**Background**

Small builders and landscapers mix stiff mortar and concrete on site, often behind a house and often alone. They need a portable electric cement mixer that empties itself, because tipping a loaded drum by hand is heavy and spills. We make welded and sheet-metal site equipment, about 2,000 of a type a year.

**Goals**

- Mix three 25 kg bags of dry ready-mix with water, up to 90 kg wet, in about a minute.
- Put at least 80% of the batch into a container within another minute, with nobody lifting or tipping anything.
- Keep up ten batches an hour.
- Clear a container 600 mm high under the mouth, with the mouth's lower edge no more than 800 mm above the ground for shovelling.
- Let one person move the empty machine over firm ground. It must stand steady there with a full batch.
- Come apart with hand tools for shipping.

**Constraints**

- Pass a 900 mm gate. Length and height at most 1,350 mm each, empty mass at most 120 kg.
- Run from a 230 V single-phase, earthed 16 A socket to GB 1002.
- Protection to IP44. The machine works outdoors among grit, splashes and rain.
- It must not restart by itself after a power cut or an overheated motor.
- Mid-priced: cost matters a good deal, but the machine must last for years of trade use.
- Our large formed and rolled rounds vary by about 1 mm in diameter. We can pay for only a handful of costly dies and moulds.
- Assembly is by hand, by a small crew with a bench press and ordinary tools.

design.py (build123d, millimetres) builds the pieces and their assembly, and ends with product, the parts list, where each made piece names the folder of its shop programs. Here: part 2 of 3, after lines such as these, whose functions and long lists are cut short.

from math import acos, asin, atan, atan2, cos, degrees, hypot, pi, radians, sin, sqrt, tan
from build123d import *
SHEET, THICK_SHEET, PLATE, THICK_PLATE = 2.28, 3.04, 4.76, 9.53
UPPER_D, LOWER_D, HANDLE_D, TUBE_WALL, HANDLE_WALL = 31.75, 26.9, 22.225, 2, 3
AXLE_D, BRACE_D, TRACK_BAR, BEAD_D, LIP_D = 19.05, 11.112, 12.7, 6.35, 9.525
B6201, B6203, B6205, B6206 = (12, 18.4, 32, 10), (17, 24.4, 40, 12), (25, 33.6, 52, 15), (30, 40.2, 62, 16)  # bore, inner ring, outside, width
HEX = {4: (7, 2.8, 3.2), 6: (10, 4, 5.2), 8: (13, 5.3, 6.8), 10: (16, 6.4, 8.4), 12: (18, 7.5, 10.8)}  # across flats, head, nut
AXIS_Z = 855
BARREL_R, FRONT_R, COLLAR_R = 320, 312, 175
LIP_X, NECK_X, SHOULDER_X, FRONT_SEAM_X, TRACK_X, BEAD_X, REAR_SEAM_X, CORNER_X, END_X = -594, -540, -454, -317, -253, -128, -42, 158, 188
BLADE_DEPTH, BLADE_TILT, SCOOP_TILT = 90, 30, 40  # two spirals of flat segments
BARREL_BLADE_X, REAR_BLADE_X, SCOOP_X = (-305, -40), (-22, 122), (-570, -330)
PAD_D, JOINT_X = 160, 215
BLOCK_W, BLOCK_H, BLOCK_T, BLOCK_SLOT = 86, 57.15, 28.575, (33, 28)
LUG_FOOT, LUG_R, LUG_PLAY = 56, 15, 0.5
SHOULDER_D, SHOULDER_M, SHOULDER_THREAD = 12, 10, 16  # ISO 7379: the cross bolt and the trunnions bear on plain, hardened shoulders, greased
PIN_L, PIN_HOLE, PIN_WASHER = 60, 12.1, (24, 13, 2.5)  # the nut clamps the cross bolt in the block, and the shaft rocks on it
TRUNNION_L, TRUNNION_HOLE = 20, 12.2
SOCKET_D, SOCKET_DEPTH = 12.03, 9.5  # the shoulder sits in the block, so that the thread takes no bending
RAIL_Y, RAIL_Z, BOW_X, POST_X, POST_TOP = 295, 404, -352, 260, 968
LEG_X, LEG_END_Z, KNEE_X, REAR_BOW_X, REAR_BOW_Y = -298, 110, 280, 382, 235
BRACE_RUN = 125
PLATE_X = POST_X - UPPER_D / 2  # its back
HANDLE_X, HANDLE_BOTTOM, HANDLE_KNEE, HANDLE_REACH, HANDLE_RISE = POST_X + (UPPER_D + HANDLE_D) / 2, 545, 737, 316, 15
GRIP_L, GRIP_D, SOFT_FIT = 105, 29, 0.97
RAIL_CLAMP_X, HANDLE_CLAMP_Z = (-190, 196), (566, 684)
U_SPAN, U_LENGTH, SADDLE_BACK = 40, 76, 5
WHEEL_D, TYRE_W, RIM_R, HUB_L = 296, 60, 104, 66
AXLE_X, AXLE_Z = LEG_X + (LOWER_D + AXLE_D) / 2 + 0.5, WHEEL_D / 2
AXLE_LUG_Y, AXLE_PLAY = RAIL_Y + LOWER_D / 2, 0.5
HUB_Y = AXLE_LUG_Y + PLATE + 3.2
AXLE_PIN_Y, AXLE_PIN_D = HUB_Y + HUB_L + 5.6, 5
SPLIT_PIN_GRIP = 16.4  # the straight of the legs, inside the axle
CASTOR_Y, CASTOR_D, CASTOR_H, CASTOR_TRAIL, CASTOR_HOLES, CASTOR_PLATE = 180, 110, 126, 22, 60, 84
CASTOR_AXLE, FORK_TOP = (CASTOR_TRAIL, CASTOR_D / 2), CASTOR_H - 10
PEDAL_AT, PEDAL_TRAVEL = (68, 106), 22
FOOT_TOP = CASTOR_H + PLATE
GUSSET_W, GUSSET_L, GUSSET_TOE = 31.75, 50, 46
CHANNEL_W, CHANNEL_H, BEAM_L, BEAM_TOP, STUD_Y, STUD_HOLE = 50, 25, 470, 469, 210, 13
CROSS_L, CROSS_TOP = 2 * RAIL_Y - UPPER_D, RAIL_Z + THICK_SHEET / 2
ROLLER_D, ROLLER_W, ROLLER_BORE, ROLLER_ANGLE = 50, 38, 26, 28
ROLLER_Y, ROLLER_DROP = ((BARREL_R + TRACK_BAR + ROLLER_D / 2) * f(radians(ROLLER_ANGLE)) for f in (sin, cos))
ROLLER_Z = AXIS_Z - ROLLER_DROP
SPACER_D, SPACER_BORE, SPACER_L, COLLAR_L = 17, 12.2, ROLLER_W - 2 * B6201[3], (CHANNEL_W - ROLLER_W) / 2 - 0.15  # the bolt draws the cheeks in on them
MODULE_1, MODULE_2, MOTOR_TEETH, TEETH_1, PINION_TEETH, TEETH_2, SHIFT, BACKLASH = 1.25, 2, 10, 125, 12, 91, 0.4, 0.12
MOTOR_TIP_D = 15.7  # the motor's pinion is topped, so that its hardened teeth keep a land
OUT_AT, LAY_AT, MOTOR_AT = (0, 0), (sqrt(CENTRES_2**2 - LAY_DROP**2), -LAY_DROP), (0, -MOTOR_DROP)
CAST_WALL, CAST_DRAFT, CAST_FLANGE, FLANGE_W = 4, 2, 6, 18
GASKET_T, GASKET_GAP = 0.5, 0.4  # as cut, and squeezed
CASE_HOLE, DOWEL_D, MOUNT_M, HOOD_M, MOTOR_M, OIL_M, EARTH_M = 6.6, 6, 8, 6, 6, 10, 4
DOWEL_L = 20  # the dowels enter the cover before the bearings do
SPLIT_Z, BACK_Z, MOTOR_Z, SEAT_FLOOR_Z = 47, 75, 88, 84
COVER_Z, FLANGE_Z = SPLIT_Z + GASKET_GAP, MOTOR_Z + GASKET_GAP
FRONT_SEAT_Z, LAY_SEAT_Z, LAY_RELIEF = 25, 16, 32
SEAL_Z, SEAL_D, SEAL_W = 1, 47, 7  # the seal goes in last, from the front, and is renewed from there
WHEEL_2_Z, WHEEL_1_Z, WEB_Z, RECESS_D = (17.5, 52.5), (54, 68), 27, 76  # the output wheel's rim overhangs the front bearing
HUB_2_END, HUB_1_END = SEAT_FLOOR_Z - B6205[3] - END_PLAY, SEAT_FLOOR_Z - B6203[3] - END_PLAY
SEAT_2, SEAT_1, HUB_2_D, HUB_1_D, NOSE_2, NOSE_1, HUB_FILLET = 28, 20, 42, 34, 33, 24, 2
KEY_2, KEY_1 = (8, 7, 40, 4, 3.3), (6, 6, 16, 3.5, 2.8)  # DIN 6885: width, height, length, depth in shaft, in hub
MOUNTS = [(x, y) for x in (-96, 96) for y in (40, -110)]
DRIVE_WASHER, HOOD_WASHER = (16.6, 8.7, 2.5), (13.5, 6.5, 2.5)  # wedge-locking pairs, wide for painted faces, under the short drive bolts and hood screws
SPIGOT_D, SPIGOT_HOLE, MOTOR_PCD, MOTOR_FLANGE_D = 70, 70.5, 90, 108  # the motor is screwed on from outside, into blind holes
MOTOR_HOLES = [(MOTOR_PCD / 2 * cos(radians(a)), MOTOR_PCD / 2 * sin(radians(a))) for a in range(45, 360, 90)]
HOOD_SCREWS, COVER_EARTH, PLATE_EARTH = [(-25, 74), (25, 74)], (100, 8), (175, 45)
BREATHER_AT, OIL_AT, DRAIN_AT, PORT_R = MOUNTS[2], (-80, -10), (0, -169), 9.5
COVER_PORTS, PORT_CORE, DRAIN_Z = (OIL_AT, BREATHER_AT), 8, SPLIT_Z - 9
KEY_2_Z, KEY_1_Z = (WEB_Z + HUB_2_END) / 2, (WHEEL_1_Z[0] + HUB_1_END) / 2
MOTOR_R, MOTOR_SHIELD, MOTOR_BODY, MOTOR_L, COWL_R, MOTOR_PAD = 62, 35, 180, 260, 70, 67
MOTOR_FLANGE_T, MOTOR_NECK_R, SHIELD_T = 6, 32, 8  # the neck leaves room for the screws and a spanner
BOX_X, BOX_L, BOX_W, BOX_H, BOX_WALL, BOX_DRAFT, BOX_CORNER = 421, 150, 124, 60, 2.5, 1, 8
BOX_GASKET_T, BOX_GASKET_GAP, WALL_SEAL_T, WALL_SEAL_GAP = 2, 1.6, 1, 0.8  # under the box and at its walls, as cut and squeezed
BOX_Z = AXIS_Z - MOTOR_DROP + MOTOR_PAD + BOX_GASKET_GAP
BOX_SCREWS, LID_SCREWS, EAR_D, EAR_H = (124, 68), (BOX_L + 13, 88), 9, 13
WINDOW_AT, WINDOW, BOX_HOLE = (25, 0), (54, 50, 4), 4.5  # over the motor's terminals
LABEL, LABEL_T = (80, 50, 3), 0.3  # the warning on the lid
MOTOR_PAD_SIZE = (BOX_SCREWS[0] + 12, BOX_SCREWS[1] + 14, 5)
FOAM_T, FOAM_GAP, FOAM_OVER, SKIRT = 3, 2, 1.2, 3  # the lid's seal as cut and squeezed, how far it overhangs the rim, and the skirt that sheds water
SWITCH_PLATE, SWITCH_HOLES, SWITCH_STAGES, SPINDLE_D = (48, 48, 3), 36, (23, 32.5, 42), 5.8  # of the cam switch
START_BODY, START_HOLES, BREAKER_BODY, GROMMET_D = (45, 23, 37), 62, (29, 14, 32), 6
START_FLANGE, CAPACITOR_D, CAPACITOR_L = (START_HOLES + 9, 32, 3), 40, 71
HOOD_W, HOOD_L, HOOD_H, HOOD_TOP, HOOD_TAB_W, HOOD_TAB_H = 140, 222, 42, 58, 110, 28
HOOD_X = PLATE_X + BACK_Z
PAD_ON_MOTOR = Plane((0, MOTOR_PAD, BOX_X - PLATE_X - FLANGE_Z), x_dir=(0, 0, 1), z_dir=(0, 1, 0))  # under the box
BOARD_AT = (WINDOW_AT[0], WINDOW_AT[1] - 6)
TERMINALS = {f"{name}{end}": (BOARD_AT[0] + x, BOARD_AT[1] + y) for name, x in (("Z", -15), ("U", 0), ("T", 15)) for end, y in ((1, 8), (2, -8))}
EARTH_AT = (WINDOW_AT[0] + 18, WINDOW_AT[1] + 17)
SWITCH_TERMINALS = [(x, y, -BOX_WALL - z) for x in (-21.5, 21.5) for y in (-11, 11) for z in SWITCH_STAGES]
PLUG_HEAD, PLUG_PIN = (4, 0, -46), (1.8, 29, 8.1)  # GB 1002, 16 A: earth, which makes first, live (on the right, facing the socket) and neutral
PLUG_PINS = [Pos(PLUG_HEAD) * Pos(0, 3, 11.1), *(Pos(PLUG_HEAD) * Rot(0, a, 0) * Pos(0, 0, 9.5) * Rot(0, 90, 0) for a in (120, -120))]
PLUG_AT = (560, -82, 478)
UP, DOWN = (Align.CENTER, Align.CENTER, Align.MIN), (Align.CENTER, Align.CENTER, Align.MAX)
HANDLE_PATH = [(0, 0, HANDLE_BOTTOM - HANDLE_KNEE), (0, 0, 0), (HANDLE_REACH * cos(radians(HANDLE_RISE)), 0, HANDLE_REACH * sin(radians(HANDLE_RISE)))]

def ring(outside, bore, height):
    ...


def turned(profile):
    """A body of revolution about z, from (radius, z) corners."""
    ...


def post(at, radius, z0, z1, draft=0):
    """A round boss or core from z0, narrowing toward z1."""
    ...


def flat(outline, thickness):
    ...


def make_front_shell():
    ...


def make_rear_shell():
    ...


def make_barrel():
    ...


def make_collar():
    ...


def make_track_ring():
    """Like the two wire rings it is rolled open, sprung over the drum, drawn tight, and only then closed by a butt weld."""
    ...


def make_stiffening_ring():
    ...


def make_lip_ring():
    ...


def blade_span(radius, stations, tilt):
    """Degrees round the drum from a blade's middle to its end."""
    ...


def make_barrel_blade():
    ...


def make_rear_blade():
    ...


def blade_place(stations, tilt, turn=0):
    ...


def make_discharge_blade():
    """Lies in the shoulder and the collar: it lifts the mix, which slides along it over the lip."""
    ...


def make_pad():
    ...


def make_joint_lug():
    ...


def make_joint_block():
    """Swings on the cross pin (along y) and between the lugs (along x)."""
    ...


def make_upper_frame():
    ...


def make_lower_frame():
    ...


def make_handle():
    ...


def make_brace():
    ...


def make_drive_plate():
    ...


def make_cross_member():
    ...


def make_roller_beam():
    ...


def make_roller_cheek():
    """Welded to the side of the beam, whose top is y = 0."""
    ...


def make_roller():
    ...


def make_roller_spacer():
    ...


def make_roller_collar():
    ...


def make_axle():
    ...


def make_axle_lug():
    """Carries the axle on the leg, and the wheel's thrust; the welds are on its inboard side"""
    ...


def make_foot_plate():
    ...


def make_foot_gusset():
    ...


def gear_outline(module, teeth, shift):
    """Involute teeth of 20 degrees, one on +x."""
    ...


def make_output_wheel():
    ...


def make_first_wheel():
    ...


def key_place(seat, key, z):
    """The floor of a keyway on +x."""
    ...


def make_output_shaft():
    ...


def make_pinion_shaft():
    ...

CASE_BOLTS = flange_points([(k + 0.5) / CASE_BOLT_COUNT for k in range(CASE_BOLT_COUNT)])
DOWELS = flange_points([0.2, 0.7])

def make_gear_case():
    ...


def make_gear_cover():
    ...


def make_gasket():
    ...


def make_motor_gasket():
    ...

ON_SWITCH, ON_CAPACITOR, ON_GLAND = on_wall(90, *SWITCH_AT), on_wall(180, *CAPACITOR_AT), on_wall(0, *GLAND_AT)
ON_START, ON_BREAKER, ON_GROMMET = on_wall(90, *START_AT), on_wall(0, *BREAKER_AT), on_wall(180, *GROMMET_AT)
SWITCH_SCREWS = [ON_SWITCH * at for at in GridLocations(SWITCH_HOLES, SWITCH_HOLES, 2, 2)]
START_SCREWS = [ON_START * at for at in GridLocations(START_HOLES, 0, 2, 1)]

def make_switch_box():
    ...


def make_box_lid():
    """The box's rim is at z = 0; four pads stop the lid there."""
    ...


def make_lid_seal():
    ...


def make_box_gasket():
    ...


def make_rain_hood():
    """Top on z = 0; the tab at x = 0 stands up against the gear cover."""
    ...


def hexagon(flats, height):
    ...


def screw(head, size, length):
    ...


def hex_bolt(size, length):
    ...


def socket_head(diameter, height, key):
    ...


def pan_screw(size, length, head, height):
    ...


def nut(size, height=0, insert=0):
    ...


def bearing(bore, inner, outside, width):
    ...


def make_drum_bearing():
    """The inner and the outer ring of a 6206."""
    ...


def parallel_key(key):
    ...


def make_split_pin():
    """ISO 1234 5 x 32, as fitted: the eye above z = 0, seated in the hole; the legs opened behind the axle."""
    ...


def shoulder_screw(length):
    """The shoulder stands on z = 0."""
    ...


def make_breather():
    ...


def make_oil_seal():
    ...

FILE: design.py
def make_u_bolt():
    """The inside of its bend is at z = 0, the legs run down."""
    with BuildPart() as bolt:
        with BuildLine(Plane.XZ) as centre:
            bend = CenterArc((0, 4 - U_SPAN / 2), U_SPAN / 2, 0, 180)
            Line((U_SPAN / 2, -U_LENGTH), bend @ 0)
            Line(bend @ 1, (-U_SPAN / 2, -U_LENGTH))
        with BuildSketch(Plane.XY.offset(-U_LENGTH)):
            with Locations((U_SPAN / 2, 0)):
                Circle(4)
        sweep(path=centre.wire())
    return bolt.part


def make_saddle():
    """The nuts bear on z = 0."""
    with BuildPart() as saddle:
        with BuildSketch():
            SlotOverall(U_SPAN + 18, 18)
        extrude(amount=SADDLE_BACK + 6)
        with Locations((0, 0, SADDLE_BACK + 16)):
            Cylinder(16, 20, rotation=(90, 0, 0), mode=Mode.SUBTRACT)
        with GridLocations(U_SPAN, 0, 2, 1):
            Hole(4.4)
    return saddle.part


def sleeve(bore, outside, length, flare=0):
    """A soft cap over a tube that ends at z = 0."""
    with BuildPart() as part:
        add(post((0, 0), outside / 2, -length, 4))
        fillet(part.edges().group_by(Axis.Z)[-1], 6 if flare else 2)
        if flare:
            add(post((0, 0), outside / 2 + flare, -length, 8 - length, 15))
        Cylinder(bore / 2, length, align=DOWN, mode=Mode.SUBTRACT)
    return part.part


def make_leg_plug():
    return screw(post((0, 0), LOWER_D / 2, 0, 4, 10), (LOWER_D - 2 * TUBE_WALL) / SOFT_FIT, 14)


def make_wheel_centre():
    """The middle plane is z = 0."""
    with BuildPart() as centre:
        add(turned([(18, 0), (RIM_R - 5, 0), (RIM_R - 5, 20), (RIM_R, 23), (RIM_R, 26), (RIM_R - 6, 26), (RIM_R - 17, 5), (21, 5), (21, HUB_L / 2 - 2), (18, HUB_L / 2 - 2)]))
        for z, size in ((5, 1), (24, 0.52)):
            with BuildSketch(Plane.XY.offset(z)):
                Circle(size * 84)
                with PolarLocations(size * 93, 5, -90):
                    Circle(size * 48, mode=Mode.SUBTRACT)
        loft(ruled=True)
        Hole(18)
        mirror(about=Plane.XY)
    return centre.part


def make_wheel_hub():
    half = HUB_L / 2
    return turned([(AXLE_D / 2 + 0.1, -half), (21, -half), (21, 2 - half), (18, 2 - half), (18, half - 2), (21, half - 2), (21, half), (AXLE_D / 2 + 0.1, half)])


def make_tyre():
    with BuildPart() as tyre:
        with BuildSketch(Plane.XZ):
            with Locations((WHEEL_D / 2, 0)):
                RectangleRounded(62, TYRE_W, 26, align=(Align.MAX, Align.CENTER))
        revolve(axis=Axis.Z)
        add(turned([(0, -30), (RIM_R, -30), (RIM_R, -23), (RIM_R - 5, -20), (RIM_R - 5, 20), (RIM_R, 23), (RIM_R, 30), (0, 30)]), mode=Mode.SUBTRACT)
    return tyre.part


def make_castor_plate():
    with BuildPart() as plate:
        with BuildSketch(Plane.XY.offset(CASTOR_H)):
            RectangleRounded(CASTOR_PLATE, CASTOR_PLATE, 8)
            with GridLocations(CASTOR_HOLES, CASTOR_HOLES, 2, 2):
                Circle(4.5, mode=Mode.SUBTRACT)
        extrude(amount=-3)
        add(turned([(0, FORK_TOP - 5), (10, FORK_TOP - 5), (10, FORK_TOP - 3.1), (7, FORK_TOP - 3.1), (7, FORK_TOP + 3), (28, FORK_TOP + 3), (28, CASTOR_H), (0, CASTOR_H)]))  # race and king pin
    return plate.part


def make_castor_fork():
    x, z = CASTOR_AXLE
    with BuildPart() as fork:
        with BuildSketch(Plane.XZ) as cheek:
            Polygon((-33, FORK_TOP), (x - 4, z - 27), (82, 97), (76, FORK_TOP), align=None)
            fillet(cheek.vertices().sort_by(Axis.Y)[0], 17)
        extrude(amount=22, both=True)
        with Locations((0, 0, FORK_TOP - 3), (158, 0, FORK_TOP)):
            Box(200, 38, FORK_TOP, align=DOWN, mode=Mode.SUBTRACT)
        add(post((0, 0), 28, FORK_TOP, FORK_TOP + 3))
        add(post((0, 0), 7.1, FORK_TOP - 3, CASTOR_H), mode=Mode.SUBTRACT)
        with Locations(Plane.XZ * Pos(x, z)):
            Cylinder(5, 54)
            add(Pos(0, 0, 22) * hexagon(13, 4))
            add(Pos(0, 0, -26) * hexagon(13, 4))
        with Locations(Plane.XZ * Pos(*PEDAL_AT)):
            Cylinder(3, 47)
    return fork.part


def make_castor_wheel():
    half = [(5.1, 18.5), (13, 18.5), (15, 9), (28, 9), (30, 14), (33, 14), (35, 11), (38, 11), (40, 16), (44, 16), (44, 14), (42, 13)]
    return turned([(r, -z) for r, z in half] + half[::-1])


def make_castor_tyre():
    with BuildPart() as tyre:
        add(ring(CASTOR_D, 84, 32).moved(Pos(0, 0, -16)))
        fillet(tyre.edges().filter_by(GeomType.CIRCLE).group_by(SortBy.RADIUS)[-1], 7)
        add(make_castor_wheel(), mode=Mode.SUBTRACT)
    return tyre.part


def make_castor_pedal():
    with BuildPart() as pedal:
        with BuildSketch(Plane.XZ):  # nose, tread, release tongue, shoe
            Polygon((52, FORK_TOP), (60, FORK_TOP), (60, 102), (76, 94), (80, 83), (84, 83), (88, 93), (109, 74), (111, 76), (97, 99), (126, 112), (138, 113), (138, 118), (125, 117), (90, 113), (78, 124), (62, 122), (52, 119), align=None)
            with Locations(PEDAL_AT):
                Circle(3.1, mode=Mode.SUBTRACT)
        extrude(amount=18.8, both=True)
    return pedal.part

def make_motor_housing():
    """Flange face on z = 0, the body behind it."""
    with BuildPart() as motor:
        add(turned([(0, -3), (SPIGOT_D / 2, -3), (SPIGOT_D / 2, 0), (MOTOR_FLANGE_D / 2, 0), (MOTOR_FLANGE_D / 2, MOTOR_FLANGE_T), (MOTOR_NECK_R, MOTOR_FLANGE_T),
                    (MOTOR_NECK_R, MOTOR_SHIELD - SHIELD_T), (MOTOR_R + 3, MOTOR_SHIELD - SHIELD_T), (MOTOR_R + 3, MOTOR_SHIELD),
                    (MOTOR_R - 1, MOTOR_SHIELD), (MOTOR_R - 1, MOTOR_BODY - 8), (MOTOR_R + 3, MOTOR_BODY - 8), (MOTOR_R + 3, MOTOR_BODY + 20), (0, MOTOR_BODY + 20)]))
        with BuildSketch(Plane.XY.offset(MOTOR_SHIELD)):  # fins and tie bolts
            with PolarLocations(MOTOR_R, 32, 5.625):
                Rectangle(6, 3)
            with PolarLocations(MOTOR_R + 8, 4, 45):
                Circle(3)
        extrude(amount=MOTOR_BODY - MOTOR_SHIELD - 8)
        for z in (MOTOR_SHIELD - SHIELD_T, MOTOR_BODY - 12):  # their ears
            with BuildSketch(Plane.XY.offset(z)):
                with PolarLocations(MOTOR_R + 4, 4, 45):
                    SlotOverall(22, 14)
            extrude(amount=10)
        with BuildSketch(PAD_ON_MOTOR):
            RectangleRounded(*MOTOR_PAD_SIZE)
        extrude(amount=-22)
        with Locations(PAD_ON_MOTOR):
            with GridLocations(*BOX_SCREWS, 2, 2):
                Hole(2, 10)
            with Locations(EARTH_AT):
                Hole(2, 10)
        with Locations(*MOTOR_HOLES):
            Cylinder(CASE_HOLE / 2, MOTOR_FLANGE_T, align=UP, mode=Mode.SUBTRACT)
        add(post((0, 0), 10.05, -3, MOTOR_BODY), mode=Mode.SUBTRACT)
        add(post((0, 0), 30.1, MOTOR_SHIELD, MOTOR_BODY), mode=Mode.SUBTRACT)
    return motor.part


def make_motor_cowl():
    with BuildPart() as cowl:
        add(post((0, 0), COWL_R, MOTOR_BODY - 2, MOTOR_L))
        fillet(cowl.edges().group_by(Axis.Z)[-1], 22)
        offset(amount=-1.5, openings=cowl.faces().sort_by(Axis.Z)[0])
        with BuildSketch(Plane.XY.offset(MOTOR_L)):
            with GridLocations(12, 12, 6, 6):
                Rectangle(8, 8)
        extrude(amount=-2, mode=Mode.SUBTRACT)
        with Locations((0, 0, MOTOR_BODY + 8)):
            with PolarLocations(MOTOR_R + 5, 4):
                Box(4, 10, 10)
    return cowl.part


def make_motor_rotor():
    """Its shaft ends in the first pinion."""
    with BuildPart() as rotor:
        with BuildSketch(Plane.XY.offset(WHEEL_1_Z[0] - FLANGE_Z)):
            add(gear_outline(MODULE_1, MOTOR_TEETH, SHIFT))
            Circle(MOTOR_TIP_D / 2, mode=Mode.INTERSECT)
        extrude(amount=18)
        add(post((0, 0), 10, WHEEL_1_Z[0] - FLANGE_Z + 18, MOTOR_SHIELD + 0.1))
        add(post((0, 0), 30, MOTOR_SHIELD + 0.1, MOTOR_BODY - 0.1))
    return rotor.part


def make_motor_terminals():
    with BuildPart() as board:
        with Locations(BOARD_AT):
            Box(44, 30, 6, align=UP)
        with Locations(*TERMINALS.values()):
            Cylinder(2, 16, align=UP)
    return board.part


def make_ring_terminal():
    with BuildPart() as terminal:
        add(ring(8, 4.3, 0.8))
        with Locations((-7, 0, 0)):
            Box(8, 3.6, 0.8, align=UP)
        with Locations((-15, 0, 2.2)):
            Cylinder(2.2, 11, rotation=(0, 90, 0))
    return terminal.part


def make_switch_plate():
    with BuildPart() as plate:
        with BuildSketch():
            RectangleRounded(*SWITCH_PLATE)
        extrude(amount=5)
        Hole(4)
        with GridLocations(SWITCH_HOLES, SWITCH_HOLES, 2, 2):
            Hole(2.1)
        with Locations((0, 0, 5)):
            with PolarLocations(17.5, 3, 30, 180):  # marks for mix, 0, empty
                Box(3, 1, 0.8, mode=Mode.SUBTRACT)
    return plate.part


def make_switch_gasket():
    """Under the plate; it closes on the spindle and the screws."""
    with BuildSketch() as outline:
        RectangleRounded(*SWITCH_PLATE)
        Circle(SPINDLE_D / 2, mode=Mode.SUBTRACT)
        with GridLocations(SWITCH_HOLES, SWITCH_HOLES, 2, 2):
            Circle(2, mode=Mode.SUBTRACT)
    return flat(outline.sketch, WALL_SEAL_T)


def make_switch_body():
    with BuildPart() as body:
        with BuildSketch(Plane.XY.offset(-BOX_WALL)):
            RectangleRounded(43, 43, 3)
        extrude(amount=-49)
        with Locations(*SWITCH_TERMINALS):
            Cylinder(3, 3, rotation=(0, 90, 0))
        with Locations((0, 0, -BOX_WALL)):
            Hole(3, 6)
            with GridLocations(SWITCH_HOLES, SWITCH_HOLES, 2, 2):
                Hole(2, 12)
    return body.part


def make_switch_knob():
    with BuildPart() as knob:
        add(post((0, 0), 14.5, 5.1, 9))
        with BuildSketch(Plane.XY.offset(9)):
            SlotOverall(34, 8, rotation=90)
        extrude(amount=16, taper=3)
        add(post((0, 0), SPINDLE_D / 2, -BOX_WALL - 5, 5.1))
    return knob.part


def make_start_switch():
    """The flange lies on z = 0."""
    with BuildPart() as switch:
        Box(*START_BODY[:2], START_BODY[2] + BOX_WALL, align=DOWN)
        with BuildSketch():
            RectangleRounded(*START_FLANGE)
        extrude(amount=3)
        with GridLocations(22, 0, 2, 1):
            Box(18, 16, 9, align=UP)
        with GridLocations(START_HOLES, 0, 2, 1):
            Hole(BOX_HOLE / 2)
    return switch.part


def make_start_gasket():
    with BuildSketch() as outline:
        RectangleRounded(*START_FLANGE)
        Rectangle(*START_BODY[:2], mode=Mode.SUBTRACT)
        with GridLocations(START_HOLES, 0, 2, 1):
            Circle(2, mode=Mode.SUBTRACT)
    return flat(outline.sketch, WALL_SEAL_T)


def make_breaker_boot():
    """Screws onto the bush, over the nut; its rim presses on the wall at z = 0."""
    return turned([(0, 10), (4, 10), (4, 5.5), (6, 5.5), (6, 3), (8.3, 3), (8.3, -0.3), (10, -0.3), (10, 5), (5.5, 7.5), (5, 11), (0, 11)])


def make_breaker():
    """It bears behind the wall on z = 0."""
    with BuildPart() as breaker:
        Box(*BREAKER_BODY, align=DOWN)
        Cylinder(6, 8, align=UP)
        Cylinder(3.5, 12, align=UP)
    return breaker.part


def make_grommet():
    """The wall's outside is z = 0."""
    neck, lip = GROMMET_D / 2 + 0.1, GROMMET_D / 2 + 1.2
    return turned([(1.25, 1.5), (lip, 1.5), (lip, 0), (neck, 0), (neck, -BOX_WALL), (lip, -BOX_WALL), (neck - 0.5, -BOX_WALL - 2), (1.25, -BOX_WALL - 2)])


def make_gland():
    with BuildPart() as gland:
        add(screw(hexagon(19, 15), 16, 8))
        add(post((0, 0), 9, 15, 23, 20))
        Hole(4.2)
    return gland.part


def panel_nut(flats, height, size):
    with BuildPart() as part:
        add(hexagon(flats, height))
        Hole(size / 2)
    return part.part


def make_plug():
    """An angled, earthed plug; the cord leaves it upward at z = 0."""
    with BuildPart() as plug:
        add(post((0, 0), 8, -40, 0, 4))
        with Locations(PLUG_HEAD):
            Cylinder(19, 22, rotation=(90, 0, 0))
        fillet(plug.edges().filter_by(GeomType.CIRCLE).group_by(Axis.Y)[0], 2.5)
        with Locations(*PLUG_PINS):
            Box(*PLUG_PIN, align=(Align.CENTER, Align.MIN, Align.CENTER), mode=Mode.SUBTRACT)
        Cylinder(4, 25, align=DOWN, mode=Mode.SUBTRACT)
    return plug.part


def meshed(teeth, phase, centre, other_teeth, other_centre):
    """The turn at which a gear meshes with one that stands at phase."""
    line = degrees(atan2(other_centre[1] - centre[1], other_centre[0] - centre[0]))
    return line + 180 + (180 - (phase - line) * teeth) / other_teeth


def facing(origin, way, x_way=None):
    return Plane(origin, x_dir=x_way, z_dir=way).location


if __name__ == "__main__":
    SIDES, FLIP, SQUEEZE = (-1, 1), Rot(180, 0, 0), GASKET_T - GASKET_GAP
    DRUM = facing((0, 0, AXIS_Z), (1, 0, 0), (0, 1, 0))  # z along the drum's axis, y up
    GEARS, JOINT = DRUM * Pos(0, 0, PLATE_X), DRUM * Pos(0, 0, JOINT_X)
    LAY_TURN = meshed(TEETH_2, 90, OUT_AT, PINION_TEETH, LAY_AT)
    OUT, LAY, MOTOR = GEARS * Rot(0, 0, 90), GEARS * Pos(*LAY_AT) * Rot(0, 0, LAY_TURN), GEARS * Pos(*MOTOR_AT, FLANGE_Z)
    DRUM_BEARING, OUT_BEARING = OUT * Pos(0, 0, FRONT_SEAT_Z - B6206[3]), OUT * Pos(0, 0, HUB_2_END)
    LAY_BEARINGS = [LAY * Pos(0, 0, z) for z in (LAY_SEAT_Z - B6203[3], HUB_1_END)]
    BOX, MOTOR_TOP = Pos(BOX_X, 0, BOX_Z), Pos(BOX_X, 0, BOX_Z - BOX_GASKET_GAP)
    SEALED, WALL_SEAL = Pos(0, 0, WALL_SEAL_GAP), Pos(0, 0, (WALL_SEAL_GAP - WALL_SEAL_T) / 2)  # on a seal, and the seal itself
    SWITCH, START, CAPACITOR = BOX * ON_SWITCH * SEALED, BOX * ON_START * SEALED, BOX * ON_CAPACITOR * Pos(0, 0, -BOX_WALL) * FLIP
    PLUGS, BREATHER = [GEARS * Pos(*OIL_AT, MOTOR_Z), GEARS * Pos(*DRAIN_AT, DRAIN_Z) * FLIP], GEARS * Pos(*BREATHER_AT, MOTOR_Z)  # level, drain
    PIN_ENDS = [Pos(JOINT_X, 0, AXIS_Z) * side * Pos(0, 0, BLOCK_H / 2) for side in (Pos(), FLIP)]
    EARTHS = [MOTOR_TOP * Pos(*EARTH_AT), GEARS * Pos(*COVER_EARTH, BACK_Z) * Rot(0, 0, 90), GEARS * Pos(*PLATE_EARTH) * Rot(0, 0, 90)]  # motor, gearbox, frame
    BARREL_SPAN = blade_span(BARREL_R, BARREL_BLADE_X, BLADE_TILT)
    REAR_TURN, SCOOP_TURN = -BARREL_SPAN - blade_span(BARREL_R, REAR_BLADE_X, BLADE_TILT), BARREL_SPAN + blade_span(FRONT_R, SCOOP_X, SCOOP_TILT)
    ROLLERS = [facing((TRACK_X - ROLLER_W / 2, s * ROLLER_Y, ROLLER_Z), (1, 0, 0)) for s in SIDES]
    ROLLER_BEARINGS = [at * Pos(0, 0, z) for at in ROLLERS for z in (0, ROLLER_W - B6201[3])]
    WHEELS = [facing((AXLE_X, s * (HUB_Y + HUB_L / 2), AXLE_Z), (0, s, 0), (-s, 0, 0)) for s in SIDES]
    CASTORS = [Pos(REAR_BOW_X, s * CASTOR_Y) for s in SIDES]
    CASTOR_BOLTS = [at * hole for at in CASTORS for hole in GridLocations(CASTOR_HOLES, CASTOR_HOLES, 2, 2)]
    GUSSET_TILT = 2 * degrees(atan(LOWER_D / 2 / GUSSET_TOE))
    HANDLES = [Pos(HANDLE_X, s * RAIL_Y, HANDLE_KNEE) for s in SIDES]
    CLAMPS = [(facing((x, s * RAIL_Y, RAIL_Z + UPPER_D / 2), (0, 0, 1), (0, 1, 0)), UPPER_D + LOWER_D + SADDLE_BACK) for s in SIDES for x in RAIL_CLAMP_X]
    CLAMPS += [(facing((HANDLE_X + HANDLE_D / 2, s * RAIL_Y, z), (1, 0, 0), (0, 1, 0)), UPPER_D + HANDLE_D + SADDLE_BACK) for s in SIDES for z in HANDLE_CLAMP_Z]

    barrel_blade, rear_blade, discharge_blade, joint_lug, trunnion = make_barrel_blade(), make_rear_blade(), make_discharge_blade(), make_joint_lug(), shoulder_screw(TRUNNION_L)
    handle, brace, axle_lug, foot_plate, foot_gusset = make_handle(), make_brace(), make_axle_lug(), make_foot_plate(), make_foot_gusset()
    roller_cheek, roller, roller_spacer, roller_collar = make_roller_cheek(), make_roller(), make_roller_spacer(), make_roller_collar()
    u_bolt, saddle, split_pin = make_u_bolt(), make_saddle(), make_split_pin()
    wheel_centre, wheel_hub, tyre = make_wheel_centre(), make_wheel_hub(), make_tyre()
    castor_plate, castor_fork, castor_wheel, castor_tyre, castor_pedal = make_castor_plate(), make_castor_fork(), make_castor_wheel(), make_castor_tyre(), make_castor_pedal()
    roller_rings, lay_rings, out_rings, drum_rings = bearing(*B6201), bearing(*B6203), bearing(*B6205), make_drum_bearing()
    nut_6, nut_8, nut_12, m8x20 = nut(6, insert=7), nut(8, insert=9.2), nut(12), hex_bolt(8, 20)
    m6_head = socket_head(10, 6, 5)

    assembly = Compound(children=[
        Pos() * make_lower_frame(),  # Lower frame-1
        *[Pos(LEG_X, s * RAIL_Y, LEG_END_Z) * FLIP * make_leg_plug() for s in SIDES],  # Leg plug
        Pos(AXLE_X, 0, AXLE_Z) * make_axle(),  # Axle-1
        *[facing((AXLE_X, y, AXLE_Z), (0, -1, 0), (1, 0, 0)) * axle_lug for y in (-AXLE_LUG_Y, AXLE_LUG_Y + PLATE)],  # Axle lug
        *[at * Pos(0, 0, CASTOR_H) * foot_plate for at in CASTORS],  # Foot plate
        *[at * Pos(-GUSSET_TOE, 0, FOOT_TOP) * Rot(0, 90 - GUSSET_TILT, 0) * Pos(-GUSSET_W / 2, 0, 0) * foot_gusset for at in CASTORS],  # Foot gusset
        *[at * wheel_centre for at in WHEELS],  # Wheel centre
        *[at * wheel_hub for at in WHEELS],  # Wheel hub
        *[at * tyre for at in WHEELS],  # Tyre
        *[at * Pos(0, 0, z) * ring(37, 21, 3) for at in WHEELS for z in (-HUB_L / 2 - 3.2, HUB_L / 2 + 0.3)],  # Wheel washer
        *[Pos(AXLE_X, s * AXLE_PIN_Y, AXLE_Z + SPLIT_PIN_GRIP / 2 - 0.1) * split_pin for s in SIDES],  # Axle split pin
        *[at * castor_plate for at in CASTORS],  # Castor plate
        *[at * castor_fork for at in CASTORS],  # Castor fork
        *[at * Plane.XZ.location * Pos(*CASTOR_AXLE) * castor_wheel for at in CASTORS],  # Castor wheel
        *[at * Plane.XZ.location * Pos(*CASTOR_AXLE) * castor_tyre for at in CASTORS],  # Castor tyre
        *[at * castor_pedal for at in CASTORS],  # Castor pedal
        *[at * Pos(0, 0, CASTOR_H - 3) * FLIP * m8x20 for at in CASTOR_BOLTS],  # Castor bolt
        *[at * Pos(0, 0, FOOT_TOP) * nut_8 for at in CASTOR_BOLTS],  # Castor nut
        Pos() * make_upper_frame(),  # Upper frame-1
        *[Pos(PLATE_X - BRACE_RUN / 2, s * RAIL_Y, RAIL_Z + (UPPER_D + BRACE_RUN) / 2) * Rot(0, -45, 0) * brace for s in SIDES],  # Brace
        GEARS * Pos(0, 0, -PLATE) * make_drive_plate(),  # Drive plate-1
        Pos(TRACK_X, 0, CROSS_TOP) * make_cross_member(),  # Cross member-1
        *[Pos(POST_X, s * RAIL_Y, POST_TOP) * sleeve(SOFT_FIT * UPPER_D, UPPER_D + 3.6, 22) for s in SIDES],  # Post cap
        *[at * handle for at in HANDLES],  # Handle
        *[at * facing(HANDLE_PATH[2], HANDLE_PATH[2]) * sleeve(SOFT_FIT * HANDLE_D, GRIP_D, GRIP_L, 2) for at in HANDLES],  # Grip
        *[at * u_bolt for at, _ in CLAMPS],  # U-bolt
        *[at * Pos(0, 0, -grip) * saddle for at, grip in CLAMPS],  # Saddle
        *[at * Pos(s * U_SPAN / 2, 0, -grip) * FLIP * nut_8 for at, grip in CLAMPS for s in SIDES],  # Clamp nut
        *[Pos(TRACK_X, s * STUD_Y, CROSS_TOP - THICK_SHEET) * FLIP * hex_bolt(12, 110) for s in SIDES],  # Levelling bolt
        *[Pos(TRACK_X, s * STUD_Y, z) * nut_12 for z in (CROSS_TOP, BEAM_TOP - THICK_SHEET - HEX[12][2], BEAM_TOP) for s in SIDES],  # Levelling nut
        Pos(TRACK_X, 0, BEAM_TOP) * make_roller_beam(),  # Roller beam-1
        *[facing((TRACK_X + x * CHANNEL_W / 2, s * ROLLER_Y, BEAM_TOP), (x, 0, 0), (0, x, 0)) * roller_cheek for s in SIDES for x in SIDES],  # Roller cheek
        *[at * roller for at in ROLLERS],  # Roller
        *[at * Pos(0, 0, B6201[3]) * roller_spacer for at in ROLLERS],  # Roller spacer
        *[at * roller_rings[0] for at in ROLLER_BEARINGS],  # Roller bearing inner
        *[at * roller_rings[1] for at in ROLLER_BEARINGS],  # Roller bearing outer

        *[at * Pos(0, 0, z) * roller_collar for at in ROLLERS for z in (-COLLAR_L, ROLLER_W)],  # Roller collar
        *[at * Pos(0, 0, (ROLLER_W - CHANNEL_W) / 2 - PLATE) * FLIP * screw(socket_head(18, 12, 10), 12, 80) for at in ROLLERS],  # Roller bolt
        *[at * Pos(0, 0, (ROLLER_W + CHANNEL_W) / 2 + PLATE) * nut(12, insert=14.4) for at in ROLLERS],  # Roller nut
        DRUM * Pos(0, 0, FRONT_SEAM_X) * make_barrel(),  # Barrel-1
        DRUM * Pos(0, 0, NECK_X) * make_front_shell(),  # Front shell-1
        DRUM * Pos(0, 0, END_X - SHEET) * FLIP * make_rear_shell(),  # Rear shell-1
        DRUM * Pos(0, 0, LIP_X) * make_collar(),  # Collar-1
        DRUM * Pos(0, 0, LIP_X + LIP_D / 2) * make_lip_ring(),  # Lip ring-1
        DRUM * Pos(0, 0, TRACK_X - TRACK_BAR / 2) * make_track_ring(),  # Track ring-1
        DRUM * Pos(0, 0, BEAD_X) * make_stiffening_ring(),  # Stiffening ring-1
        *[DRUM * blade_place(BARREL_BLADE_X, BLADE_TILT, turn) * barrel_blade for turn in (0, 180)],  # Barrel blade
        *[DRUM * blade_place(REAR_BLADE_X, BLADE_TILT, turn + REAR_TURN) * rear_blade for turn in (0, 180)],  # Rear blade
        *[DRUM * blade_place(SCOOP_X, SCOOP_TILT, turn + SCOOP_TURN) * discharge_blade for turn in (0, 180)],  # Discharge blade
        DRUM * Pos(0, 0, END_X) * make_pad(),  # Pad-1
        *[JOINT * facing((s * (BLOCK_W / 2 + LUG_PLAY), 0, 0), (s, 0, 0), (0, s, 0)) * joint_lug for s in SIDES],  # Joint lug
        JOINT * make_joint_block(),  # Joint block-1
        *[JOINT * facing((s * (BLOCK_W / 2 - SOCKET_DEPTH), 0, 0), (s, 0, 0)) * trunnion for s in SIDES],  # Trunnion screw
        *[at * ring(*PIN_WASHER) for at in PIN_ENDS],  # Cross washer
        PIN_ENDS[0] * Pos(0, 0, PIN_WASHER[2] - PIN_L) * shoulder_screw(PIN_L),  # Cross bolt-1
        PIN_ENDS[1] * Pos(0, 0, PIN_WASHER[2]) * nut(SHOULDER_M, insert=11.4),  # Cross nut-1
        GEARS * make_gear_case(),  # Gear case-1
        GEARS * Pos(0, 0, SPLIT_Z - SQUEEZE / 2) * make_gasket(),  # Gasket-1
        GEARS * make_gear_cover(),  # Gear cover-1
        GEARS * Pos(0, 0, SEAL_Z) * make_oil_seal(),  # Oil seal-1
        OUT * make_output_shaft(),  # Output shaft-1
        OUT * key_place(SEAT_2, KEY_2, KEY_2_Z).location * parallel_key(KEY_2),  # Output key-1
        OUT * Pos(0, 0, WHEEL_2_Z[0]) * make_output_wheel(),  # Output wheel-1
        LAY * make_pinion_shaft(),  # Pinion shaft-1
        LAY * key_place(SEAT_1, KEY_1, KEY_1_Z).location * parallel_key(KEY_1),  # Pinion key-1
        LAY * Pos(0, 0, WHEEL_1_Z[0]) * make_first_wheel(),  # First wheel-1
        DRUM_BEARING * drum_rings[0],  # Drum bearing inner-1
        DRUM_BEARING * drum_rings[1],  # Drum bearing outer-1
        OUT_BEARING * out_rings[0],  # Output bearing inner-1
        OUT_BEARING * out_rings[1],  # Output bearing outer-1
        *[at * lay_rings[0] for at in LAY_BEARINGS],  # Pinion bearing inner
        *[at * lay_rings[1] for at in LAY_BEARINGS],  # Pinion bearing outer
        *[GEARS * Pos(*at, SPLIT_Z - CAST_FLANGE) * post((0, 0), DOWEL_D / 2, 0, DOWEL_L) for at in DOWELS],  # Dowel
        *[GEARS * Pos(*at, SPLIT_Z - CAST_FLANGE) * FLIP * screw(m6_head, 6, 20) for at in CASE_BOLTS],  # Case screw
        *[GEARS * Pos(*at, COVER_Z + CAST_FLANGE) * nut_6 for at in CASE_BOLTS],  # Case nut
        *[at * ring(14, 10.2, 1) for at in (*PLUGS, BREATHER)],  # Plug ring
        *[at * Pos(0, 0, 1) * screw(socket_head(14, 3, 5), OIL_M, 8) for at in PLUGS],  # Oil plug
        BREATHER * Pos(0, 0, 1) * make_breather(),  # Breather-1
        *[GEARS * Pos(*at, -PLATE) * FLIP * ring(*DRIVE_WASHER) for at in MOUNTS],  # Drive lock washer
        *[GEARS * Pos(*at, -PLATE - DRIVE_WASHER[2]) * FLIP * m8x20 for at in MOUNTS],  # Drive bolt
        GEARS * Pos(*MOTOR_AT, MOTOR_Z - SQUEEZE / 2) * make_motor_gasket(),  # Motor gasket-1
        MOTOR * make_motor_housing(),  # Motor housing-1
        MOTOR * make_motor_cowl(),  # Motor cowl-1
        MOTOR * Rot(0, 0, meshed(TEETH_1, LAY_TURN, LAY_AT, MOTOR_TEETH, MOTOR_AT)) * make_motor_rotor(),  # Motor rotor-1
        MOTOR_TOP * make_motor_terminals(),  # Motor terminals-1
        *[MOTOR * Pos(*at, MOTOR_FLANGE_T) * hex_bolt(MOTOR_M, 16) for at in MOTOR_HOLES],  # Motor screw
        MOTOR_TOP * Pos(0, 0, (BOX_GASKET_GAP - BOX_GASKET_T) / 2) * make_box_gasket(),  # Box gasket-1
        BOX * make_switch_box(),  # Switch box-1
        *[BOX * at * Pos(0, 0, BOX_WALL) * pan_screw(4, 12, 8, 3.1) for at in GridLocations(*BOX_SCREWS, 2, 2)],  # Box screw
        *[at * make_ring_terminal() for at in EARTHS],  # Earth terminal
        *[at * Pos(0, 0, 0.8) * ring(8, 4.3, 0.5) for at in EARTHS],  # Earth washer
        *[at * Pos(0, 0, 1.3) * pan_screw(EARTH_M, 6, 8, 3.1) for at in EARTHS],  # Earth screw
        BOX * ON_GROMMET * make_grommet(),  # Grommet-1
        BOX * ON_BREAKER * Pos(0, 0, -BOX_WALL) * make_breaker(),  # Circuit breaker-1
        BOX * ON_BREAKER * panel_nut(14, 3, 12),  # Breaker nut-1
        BOX * ON_BREAKER * make_breaker_boot(),  # Breaker boot-1
        BOX * ON_START * WALL_SEAL * make_start_gasket(),  # Start gasket-1
        START * make_start_switch(),  # Start switch-1
        *[BOX * at * SEALED * Pos(0, 0, 3) * pan_screw(4, 12, 8, 3.1) for at in START_SCREWS],  # Start screw
        *[BOX * at * Pos(0, 0, -BOX_WALL) * FLIP * nut(4, insert=5) for at in START_SCREWS],  # Start nut
        BOX * ON_SWITCH * make_switch_body(),  # Reversing switch-1
        BOX * ON_SWITCH * WALL_SEAL * make_switch_gasket(),  # Switch gasket-1
        SWITCH * make_switch_plate(),  # Switch plate-1
        SWITCH * make_switch_knob(),  # Switch knob-1
        *[BOX * at * SEALED * Pos(0, 0, 5) * pan_screw(4, 16, 8, 3.1) for at in SWITCH_SCREWS],  # Switch screw
        CAPACITOR * WALL_SEAL * ring(18, 8, WALL_SEAL_T),  # Capacitor seal-1
        CAPACITOR * SEALED * screw(post((0, 0), CAPACITOR_D / 2, 0, CAPACITOR_L), 8, 10),  # Capacitor-1
        BOX * ON_CAPACITOR * nut(8, 4),  # Capacitor nut-1
        BOX * ON_GLAND * make_gland(),  # Cable gland-1
        BOX * ON_GLAND * Pos(0, 0, -BOX_WALL) * FLIP * panel_nut(22, 5, 16),  # Gland nut-1
        BOX * Pos(0, 0, BOX_H + FOAM_GAP - FOAM_T) * make_lid_seal(),  # Lid seal-1
        BOX * Pos(0, 0, BOX_H) * make_box_lid(),  # Box lid-1
        BOX * Pos(0, 0, BOX_H + FOAM_GAP + BOX_WALL) * flat(RectangleRounded(*LABEL), LABEL_T),  # Warning label-1
        *[BOX * at * Pos(0, 0, BOX_H + FOAM_GAP + BOX_WALL) * pan_screw(3.5, 13, 6.6, 2.9) for at in GridLocations(*LID_SCREWS, 2, 2)],  # Lid screw
        Pos(HOOD_X, 0, AXIS_Z + HOOD_TOP) * make_rain_hood(),  # Rain hood-1
        *[GEARS * Pos(*at, BACK_Z + THICK_SHEET) * ring(*HOOD_WASHER) for at in HOOD_SCREWS],  # Hood lock washer
        *[GEARS * Pos(*at, BACK_Z + THICK_SHEET + HOOD_WASHER[2]) * screw(m6_head, HOOD_M, 16) for at in HOOD_SCREWS],  # Hood screw
        Pos(PLUG_AT) * make_plug(),  # Mains plug-1
        *[Pos(PLUG_AT) * at * Box(*PLUG_PIN, align=(Align.CENTER, Align.MIN, Align.CENTER)) for at in PLUG_PINS],  # Mains plug contact
    ])

    def spot(place, *point):
        return [round(v, 2) for v in (place * Pos(*point)).position]

    def copies(name, count=2, first=1):
        return [f"{name}-{k}" for k in range(first, first + count)]

    def rings(shaft, k):
        return [f"{shaft} bearing {half}-{k}" for half in ("inner", "outer")]

    def made(name, material, finish, **more):
        return {name: {"folder": name.lower().replace(" ", "_"), "material": material, "finish": finish, **more}}

    def bought(name, material, finish, grams, *threads):
        return {"bought": name, "material": material, "finish": finish, "grams": grams, "threads": list(threads)}

    def thread(male, d, pitch, start, length, way=(0, 0, 1)):
        return {"male": male, "d": d, "pitch": pitch, "from": list(start), "to": list(Vector(start) + Vector(way) * length)}

    def put(names, way=None, travel=60, **more):
        return {"put": [names] if isinstance(names, str) else names, **({"from": list(way), "travel": travel} if way else {}), **more}

    def hinge(name, moves, at, axis, on="frame", **more):
        return {"name": name, "type": "hinge", "on": on, "moves": moves, "at": at, "axis": list(axis), **more}

    def core(colour, *points, pin=None):
        sheathed = [["plug", spot(Pos(PLUG_AT) * pin, 0, 0, 0)], *CORD] if pin else []
        return {"d": 2.6, "finish": colour + " plastic", "through": [*sheathed, *(["frame", point] for point in points)]}

    def pole(side, position, stage, out=0):
        """A terminal of the cam switch. Each stage has two contacts from side to side: one closes at 1, the other at 2."""
        return spot(BOX * ON_SWITCH, side * (23 + out), 11 if position == 1 else -11, -BOX_WALL - SWITCH_STAGES[stage])

    def link(colour, side, a, b):
        return core(colour, pole(side, *a), pole(side, *a, 5), pole(side, *b, 8), pole(side, *b))

    def away(place, z=1):
        return list(Plane(place).z_dir * z)

    YELLOW, STEEL, GEAR_STEEL = "#d2d410 paint", "mild steel S235", "case-hardening steel 16MnCr5"
    X, Y, Z, NX, NY, NZ = (1, 0, 0), (0, 1, 0), (0, 0, 1), (-1, 0, 0), (0, -1, 0), (0, 0, -1)
    # A two-pole mixer motor with a long stack, 130 mm; it starts while the batch still lies level, so a run capacitor is enough
    MOTOR_NAME = ("single-phase induction motor 230 V, 1100 W output S3 40%, 1500 W input, 2800 rpm, two poles, reversible, IP44, thermal cut-out on two terminals, "
                  "flange 108, oil seal, hardened pinion shaft 10 teeth module 1.25")
    WHEEL_NAME = "barrow wheel 296 x 60, solid tyre, pressed steel centre, ball bearings, bore 3/4 inch, 150 kg"
    CASTOR_NAME = "swivel castor with brake, 110 x 32 rubber, plate 84 x 84, 100 kg"
    SWITCH_NAME = "rotary cam switch 16 A 400 V, 1-0-2, three poles, plate 48 x 48, IP65 with its gasket"
    START_NAME = "start-stop switch with no-volt release, two poles, five tags (coil A1 brought out), 230 V 16 A, IP54 with its gasket, cut-out 45 x 23"
    BREAKER_NAME = "thermal circuit breaker 7 A 250 V, push to reset, M12 bush with nut"
    PLUG_NAME = "earthed mains plug GB 1002, 16 A 250 V, moulded on a cord 3 x 1.5 mm2"
    GLAND_NAME = "nylon dome cable gland with locknut, M16 x 1.5, for an 8 mm cord"
    CORD = [["plug", spot(Pos(PLUG_AT), 0, 0, z), Z] for z in (-25, 5)] + [["frame", list(point), list(way)] for point, way in (  # hung in a hank on the cowl
        ((574, -78, 640), Z), ((560, -76, 750), (-0.2, 0.2, 1)), ((530, -62, 792), (-1, -0.3, -0.2)), ((512, -86, 745), (0.1, -0.2, -1)), ((566, -98, 680), (0.3, 0, -1)),
        ((566, -94, 560), NZ), ((539, -88, 490), NX), ((533, -88, 560), Z), ((574, -88, 660), (0.5, 0, 1)), ((612, -82, 738), Z), ((585, -70, 778), (-1, 0, 0.3)),
        ((545, -48, 800), (-0.5, 0.7, 0.5)), (spot(BOX * ON_GLAND, 0, 0, 25), NX), (spot(BOX * ON_GLAND, 0, 0, -12), NX))]
    FEED, LOAD = -1, 1  # the cam switch's sides
    POSTS = {name: spot(MOTOR_TOP, *at, 16) for name, at in TERMINALS.items()}
    START_TAGS = {name: spot(START, x, y, -BOX_WALL - START_BODY[2]) for name, x, y in (("L in", -15, 6), ("N in", -15, -6), ("L out", 15, 6), ("N out", 15, -6), ("A1", 0, 0))}
    BREAKER_TAGS = [spot(BOX * ON_BREAKER, x, 0, -BOX_WALL - BREAKER_BODY[2]) for x in (-8, 8)]
    EARTH_ENDS = [spot(at, -20.5, 0, 2.2) for at in EARTHS]
    CAPACITOR_LEADS = [spot(CAPACITOR * SEALED, x, 0, CAPACITOR_L) for x in (-8, 8)]
    PAIRS = ((1, NY), (2, Y))  # near side, far side

    product = {
        "name": "Reversing-drum cement mixer",
        "yearly": 2000,
        "pieces": {
            **{k: v for name in ("Lower frame", "Upper frame", "Brace", "Axle", "Axle lug", "Foot plate", "Foot gusset", "Drive plate", "Cross member",
                                 "Roller beam", "Roller cheek", "Barrel", "Collar", "Lip ring", "Track ring", "Stiffening ring", "Barrel blade", "Rear blade",
                                 "Discharge blade", "Pad", "Joint lug", "Rain hood") for k, v in made(name, STEEL, YELLOW).items()},
            **made("Handle", "structural steel S355", YELLOW),
            **made("Front shell", "steel DC01", YELLOW),
            **made("Rear shell", "steel DC01", YELLOW),
            **made("Joint block", "steel C45", "zinc steel"),
            **made("Roller", "alloy steel 42CrMo4", "zinc steel"),
            **made("Roller spacer", "free-cutting steel 11SMnPb30", "zinc steel"),
            **made("Roller collar", "free-cutting steel 11SMnPb30", "zinc steel"),
            **made("Gear case", "aluminium A380", "aluminium"),
            **made("Gear cover", "aluminium A380", "aluminium"),
            **made("Gasket", "rubber NBR", "black rubber"),
            **made("Motor gasket", "rubber NBR", "black rubber"),
            **made("Box gasket", "rubber NBR", "black rubber"),
            **made("Lid seal", "foam", "black rubber"),
            **made("Output shaft", GEAR_STEEL, "blackened steel"),
            **made("Pinion shaft", GEAR_STEEL, "steel"),
            **made("Output wheel", GEAR_STEEL, "steel"),
            **made("First wheel", GEAR_STEEL, "steel"),
            **made("Switch box", "PA6-GF30 V0", "black plastic"),
            **made("Box lid", "PA6 V0", "black plastic"),  # unfilled, so that it stays flat on its seal
            "Wheel centre": bought(WHEEL_NAME, STEEL, "#c00c18 paint", 900),
            "Wheel hub": bought(WHEEL_NAME, "bearing steel", "zinc steel", 220),
            "Tyre": bought(WHEEL_NAME, "rubber", "black rubber", 1400),
            "Castor plate": bought(CASTOR_NAME, STEEL, YELLOW, 230),
            "Castor fork": bought(CASTOR_NAME, STEEL, YELLOW, 380),
            "Castor wheel": bought(CASTOR_NAME, STEEL, "grey paint", 160),
            "Castor tyre": bought(CASTOR_NAME, "rubber", "black rubber", 140),
            "Castor pedal": bought(CASTOR_NAME, STEEL, YELLOW, 90),
            "Post cap": bought("rubber end cap, over a tube of 1 1/4 inch", "rubber EPDM", "black rubber", 7),
            "Leg plug": bought("ribbed insert for a round tube of 26.9 x 2", "TPE", "black plastic", 4),
            "Grip": bought("push-on handle grip 22 x 105", "TPE", "black rubber", 35),
            "U-bolt": bought("U-bolt M8 for tube 32, legs 79, zinc-plated", STEEL, "zinc steel", 74, *[thread(True, 8, 1.25, (s * U_SPAN / 2, 0, -U_LENGTH), 35) for s in SIDES]),

            "Saddle": bought("saddle for U-bolt M8, tube 32, zinc-plated", STEEL, "zinc steel", 30),
            "Axle split pin": {**bought("cotter pin 5 x 32, zinc-plated steel, opened on a 3/4 inch axle", "mild steel", "zinc steel", 5.7), "set": True},

            "Trunnion screw": bought("shoulder screw 12 x 20, M10, ISO 7379, 12.9", "alloy steel 12.9", "blackened steel", 40, thread(True, SHOULDER_M, 1.5, (0, 0, -3), 3 - SHOULDER_THREAD)),
            "Cross bolt": bought("shoulder screw 12 x 60, M10, ISO 7379, 12.9", "alloy steel 12.9", "blackened steel", 76, thread(True, SHOULDER_M, 1.5, (0, 0, -3), 3 - SHOULDER_THREAD)),
            **{f"Drum bearing {half}": bought("ball bearing 6206, 30 x 62 x 16", "bearing steel 100Cr6", "steel", grams) for half, grams in (("inner", 100), ("outer", 100))},
            **{f"Roller bearing {half}": bought("sealed ball bearing 6201-2RS, 12 x 32 x 10", "bearing steel 100Cr6", "steel", grams) for half, grams in (("inner", 12), ("outer", 25))},
            "Oil seal": bought("rotary shaft seal 30 x 47 x 7, type AS, nbr", "rubber NBR", "black rubber", 16),
            "Output key": bought("parallel key DIN6885 A 8 x 7 x 40, steel C45", "steel C45", "steel", 17),
            "Pinion key": bought("parallel key DIN6885 A 6 x 6 x 16, steel C45", "steel C45", "steel", 4),
            "Oil plug": bought("screw plug DIN908 M10x1, steel, hexagon socket 5", STEEL, "zinc steel", 7, thread(True, 10, 1, (0, 0, -1.5), -6.5)),
            "Breather": bought("gearbox breather plug M10x1, with cap and filter, hexagon 14", STEEL, "zinc steel", 12, thread(True, 10, 1, (0, 0, -1.5), -6.5)),
            "Plug ring": bought("flat sealing ring DIN 7603 10 x 14 x 1, copper, for M10", "copper", "copper", 0.6),
            "Motor housing": bought(MOTOR_NAME, "aluminium A380", "aluminium", 8500,
                                    *[thread(False, 4, 0.7, spot(PAD_ON_MOTOR.location * at, 0, 0, 0), 10, NY) for at in [*GridLocations(*BOX_SCREWS, 2, 2), Pos(*EARTH_AT)]]),
            "Motor cowl": bought(MOTOR_NAME, STEEL, "#777373 paint", 300),
            "Motor rotor": bought(MOTOR_NAME, "hardened shaft steel", "steel", 3200),
            "Motor terminals": bought(MOTOR_NAME, "bakelite", "brass", 25),
            "Reversing switch": bought(SWITCH_NAME, "PA6", "black plastic", 100, *[thread(False, 4, 0.7, spot(at, 0, 0, -BOX_WALL), -12) for at in GridLocations(SWITCH_HOLES, SWITCH_HOLES, 2, 2)]),
            "Switch plate": bought(SWITCH_NAME, "ABS", "grey plastic", 9),
            "Switch knob": bought(SWITCH_NAME, "PA6", "black plastic", 8),
            "Switch gasket": bought(SWITCH_NAME, "rubber EPDM", "black rubber", 3),
            "Start switch": bought(START_NAME, "PA6", "black plastic", 60),
            "Start gasket": bought(START_NAME, "rubber EPDM", "black rubber", 1.5),
            "Breaker boot": bought("sealing boot M12 x 1 for a reset button, IP65", "silicone", "black rubber", 1.2, thread(False, 12, 1, (0, 0, 3), 2.5)),
            "Capacitor seal": bought("rubber washer 8 x 18 x 1", "rubber EPDM", "black rubber", 0.3),
            "Circuit breaker": bought(BREAKER_NAME, "bakelite", "black plastic", 18, thread(True, 12, 1, (0, 0, 0), 8)),
            "Breaker nut": bought(BREAKER_NAME, "PA6", "black plastic", 0.3, thread(False, 12, 1, (0, 0, 0), 3)),
            "Grommet": bought("grommet for a 2.6 wire, in a hole of 6, wall 2.5", "rubber EPDM", "black rubber", 0.3),
            "Earth washer": bought("serrated lock washer DIN 6798 A 4.3, zinc-plated", "spring steel", "zinc steel", 0.1),
            "Drive lock washer": bought("wedge lock washer pair M8, wide, 8.7 x 16.6 x 2.5, DIN 25201, zinc flake", "hardened steel", "zinc steel", 2.8),
            "Hood lock washer": bought("wedge lock washer pair M6, wide, 6.5 x 13.5 x 2.5, DIN 25201, zinc flake", "hardened steel", "zinc steel", 2),
            "Capacitor": bought("motor run capacitor 25 uF 450 V, 40 x 71, leads, M8 stud, built-in discharge resistor 470 kohm", "PP", "white plastic", 105, thread(True, 8, 1.25, (0, 0, 0), -10)),
            "Warning label": bought("self-adhesive warning label 80 x 50, unplug and wait one minute before opening", "PVC", "white plastic", 1.6),
            "Cable gland": bought(GLAND_NAME, "PA6", "black plastic", 6, thread(True, 16, 1.5, (0, 0, 0), -8)),
            "Gland nut": bought(GLAND_NAME, "PA6", "black plastic", 1.3, thread(False, 16, 1.5, (0, 0, 0), 5)),
            "Earth terminal": bought("uninsulated ring terminal, eye 4.3, for one or two cores of 1.5 mm2", "copper", "tinned", 1),
            "Mains plug": bought(PLUG_NAME, "PVC", "black plastic", 45),
            "Mains plug contact": bought(PLUG_NAME, "brass C260", "nickel", 3),
            **{name: {"bought": size} for size, names in {
                "ISO7089 M20": ["Wheel washer"], "ISO4017 M8x20": ["Castor bolt", "Drive bolt"], "ISO7040 M8": ["Castor nut", "Clamp nut"],
                "ISO4017 M12x110": ["Levelling bolt"], "ISO4032 M12": ["Levelling nut"], "ISO4762 M12x80": ["Roller bolt"], "ISO7040 M12": ["Roller nut"],
                "ISO7089 M12": ["Cross washer"], "ISO7040 M10": ["Cross nut"],
                "BEARING 6203": ["Pinion bearing inner", "Pinion bearing outer"],
                "BEARING 6205": ["Output bearing inner", "Output bearing outer"], "ISO2338 6x20": ["Dowel"], "ISO4762 M6x20": ["Case screw"], "ISO7040 M6": ["Case nut"],
                "ISO4017 M6x16": ["Motor screw"], "ISO4762 M6x16": ["Hood screw"], "ISO7045 M4x6": ["Earth screw"],
                "ISO7045 M4x16": ["Switch screw"], "ISO7045 M4x12": ["Box screw", "Start screw"], "ISO10511 M4": ["Start nut"],
                "ISO4035 M8": ["Capacitor nut"], "TAPPING 3.5x13": ["Lid screw"]}.items() for name in names},
        },
        "bodies": {
            "frame": ["Lower frame-1"],
            "drum": ["Barrel-1", "Front shell-1", "Rear shell-1", "Collar-1", "Lip ring-1", "Track ring-1", "Stiffening ring-1", *copies("Barrel blade"), *copies("Rear blade"),
                     *copies("Discharge blade"), "Pad-1", *copies("Joint lug")],
            "joint block": ["Joint block-1", *copies("Trunnion screw"), "Cross bolt-1", *copies("Cross washer"), "Cross nut-1"],
            "output shaft": ["Output shaft-1", "Output key-1", "Output wheel-1", "Drum bearing inner-1", "Output bearing inner-1"],
            "pinion shaft": ["Pinion shaft-1", "Pinion key-1", "First wheel-1", *copies("Pinion bearing inner")],
            "rotor": ["Motor rotor-1"],
            "knob": ["Switch knob-1"],
            "plug": ["Mains plug-1", *copies("Mains plug contact", 3)],
            **{f"roller {k}": [f"Roller-{k}", *copies("Roller bearing outer", 2, 2 * k - 1)] for k in (1, 2)},
            **{f"wheel {k}": [f"Wheel centre-{k}", f"Wheel hub-{k}", f"Tyre-{k}"] for k in (1, 2)},
            **{f"castor {k}": [f"Castor fork-{k}"] for k in (1, 2)},
            **{f"castor wheel {k}": [f"Castor wheel-{k}", f"Castor tyre-{k}"] for k in (1, 2)},
            **{f"pedal {k}": [f"Castor pedal-{k}"] for k in (1, 2)},
        },
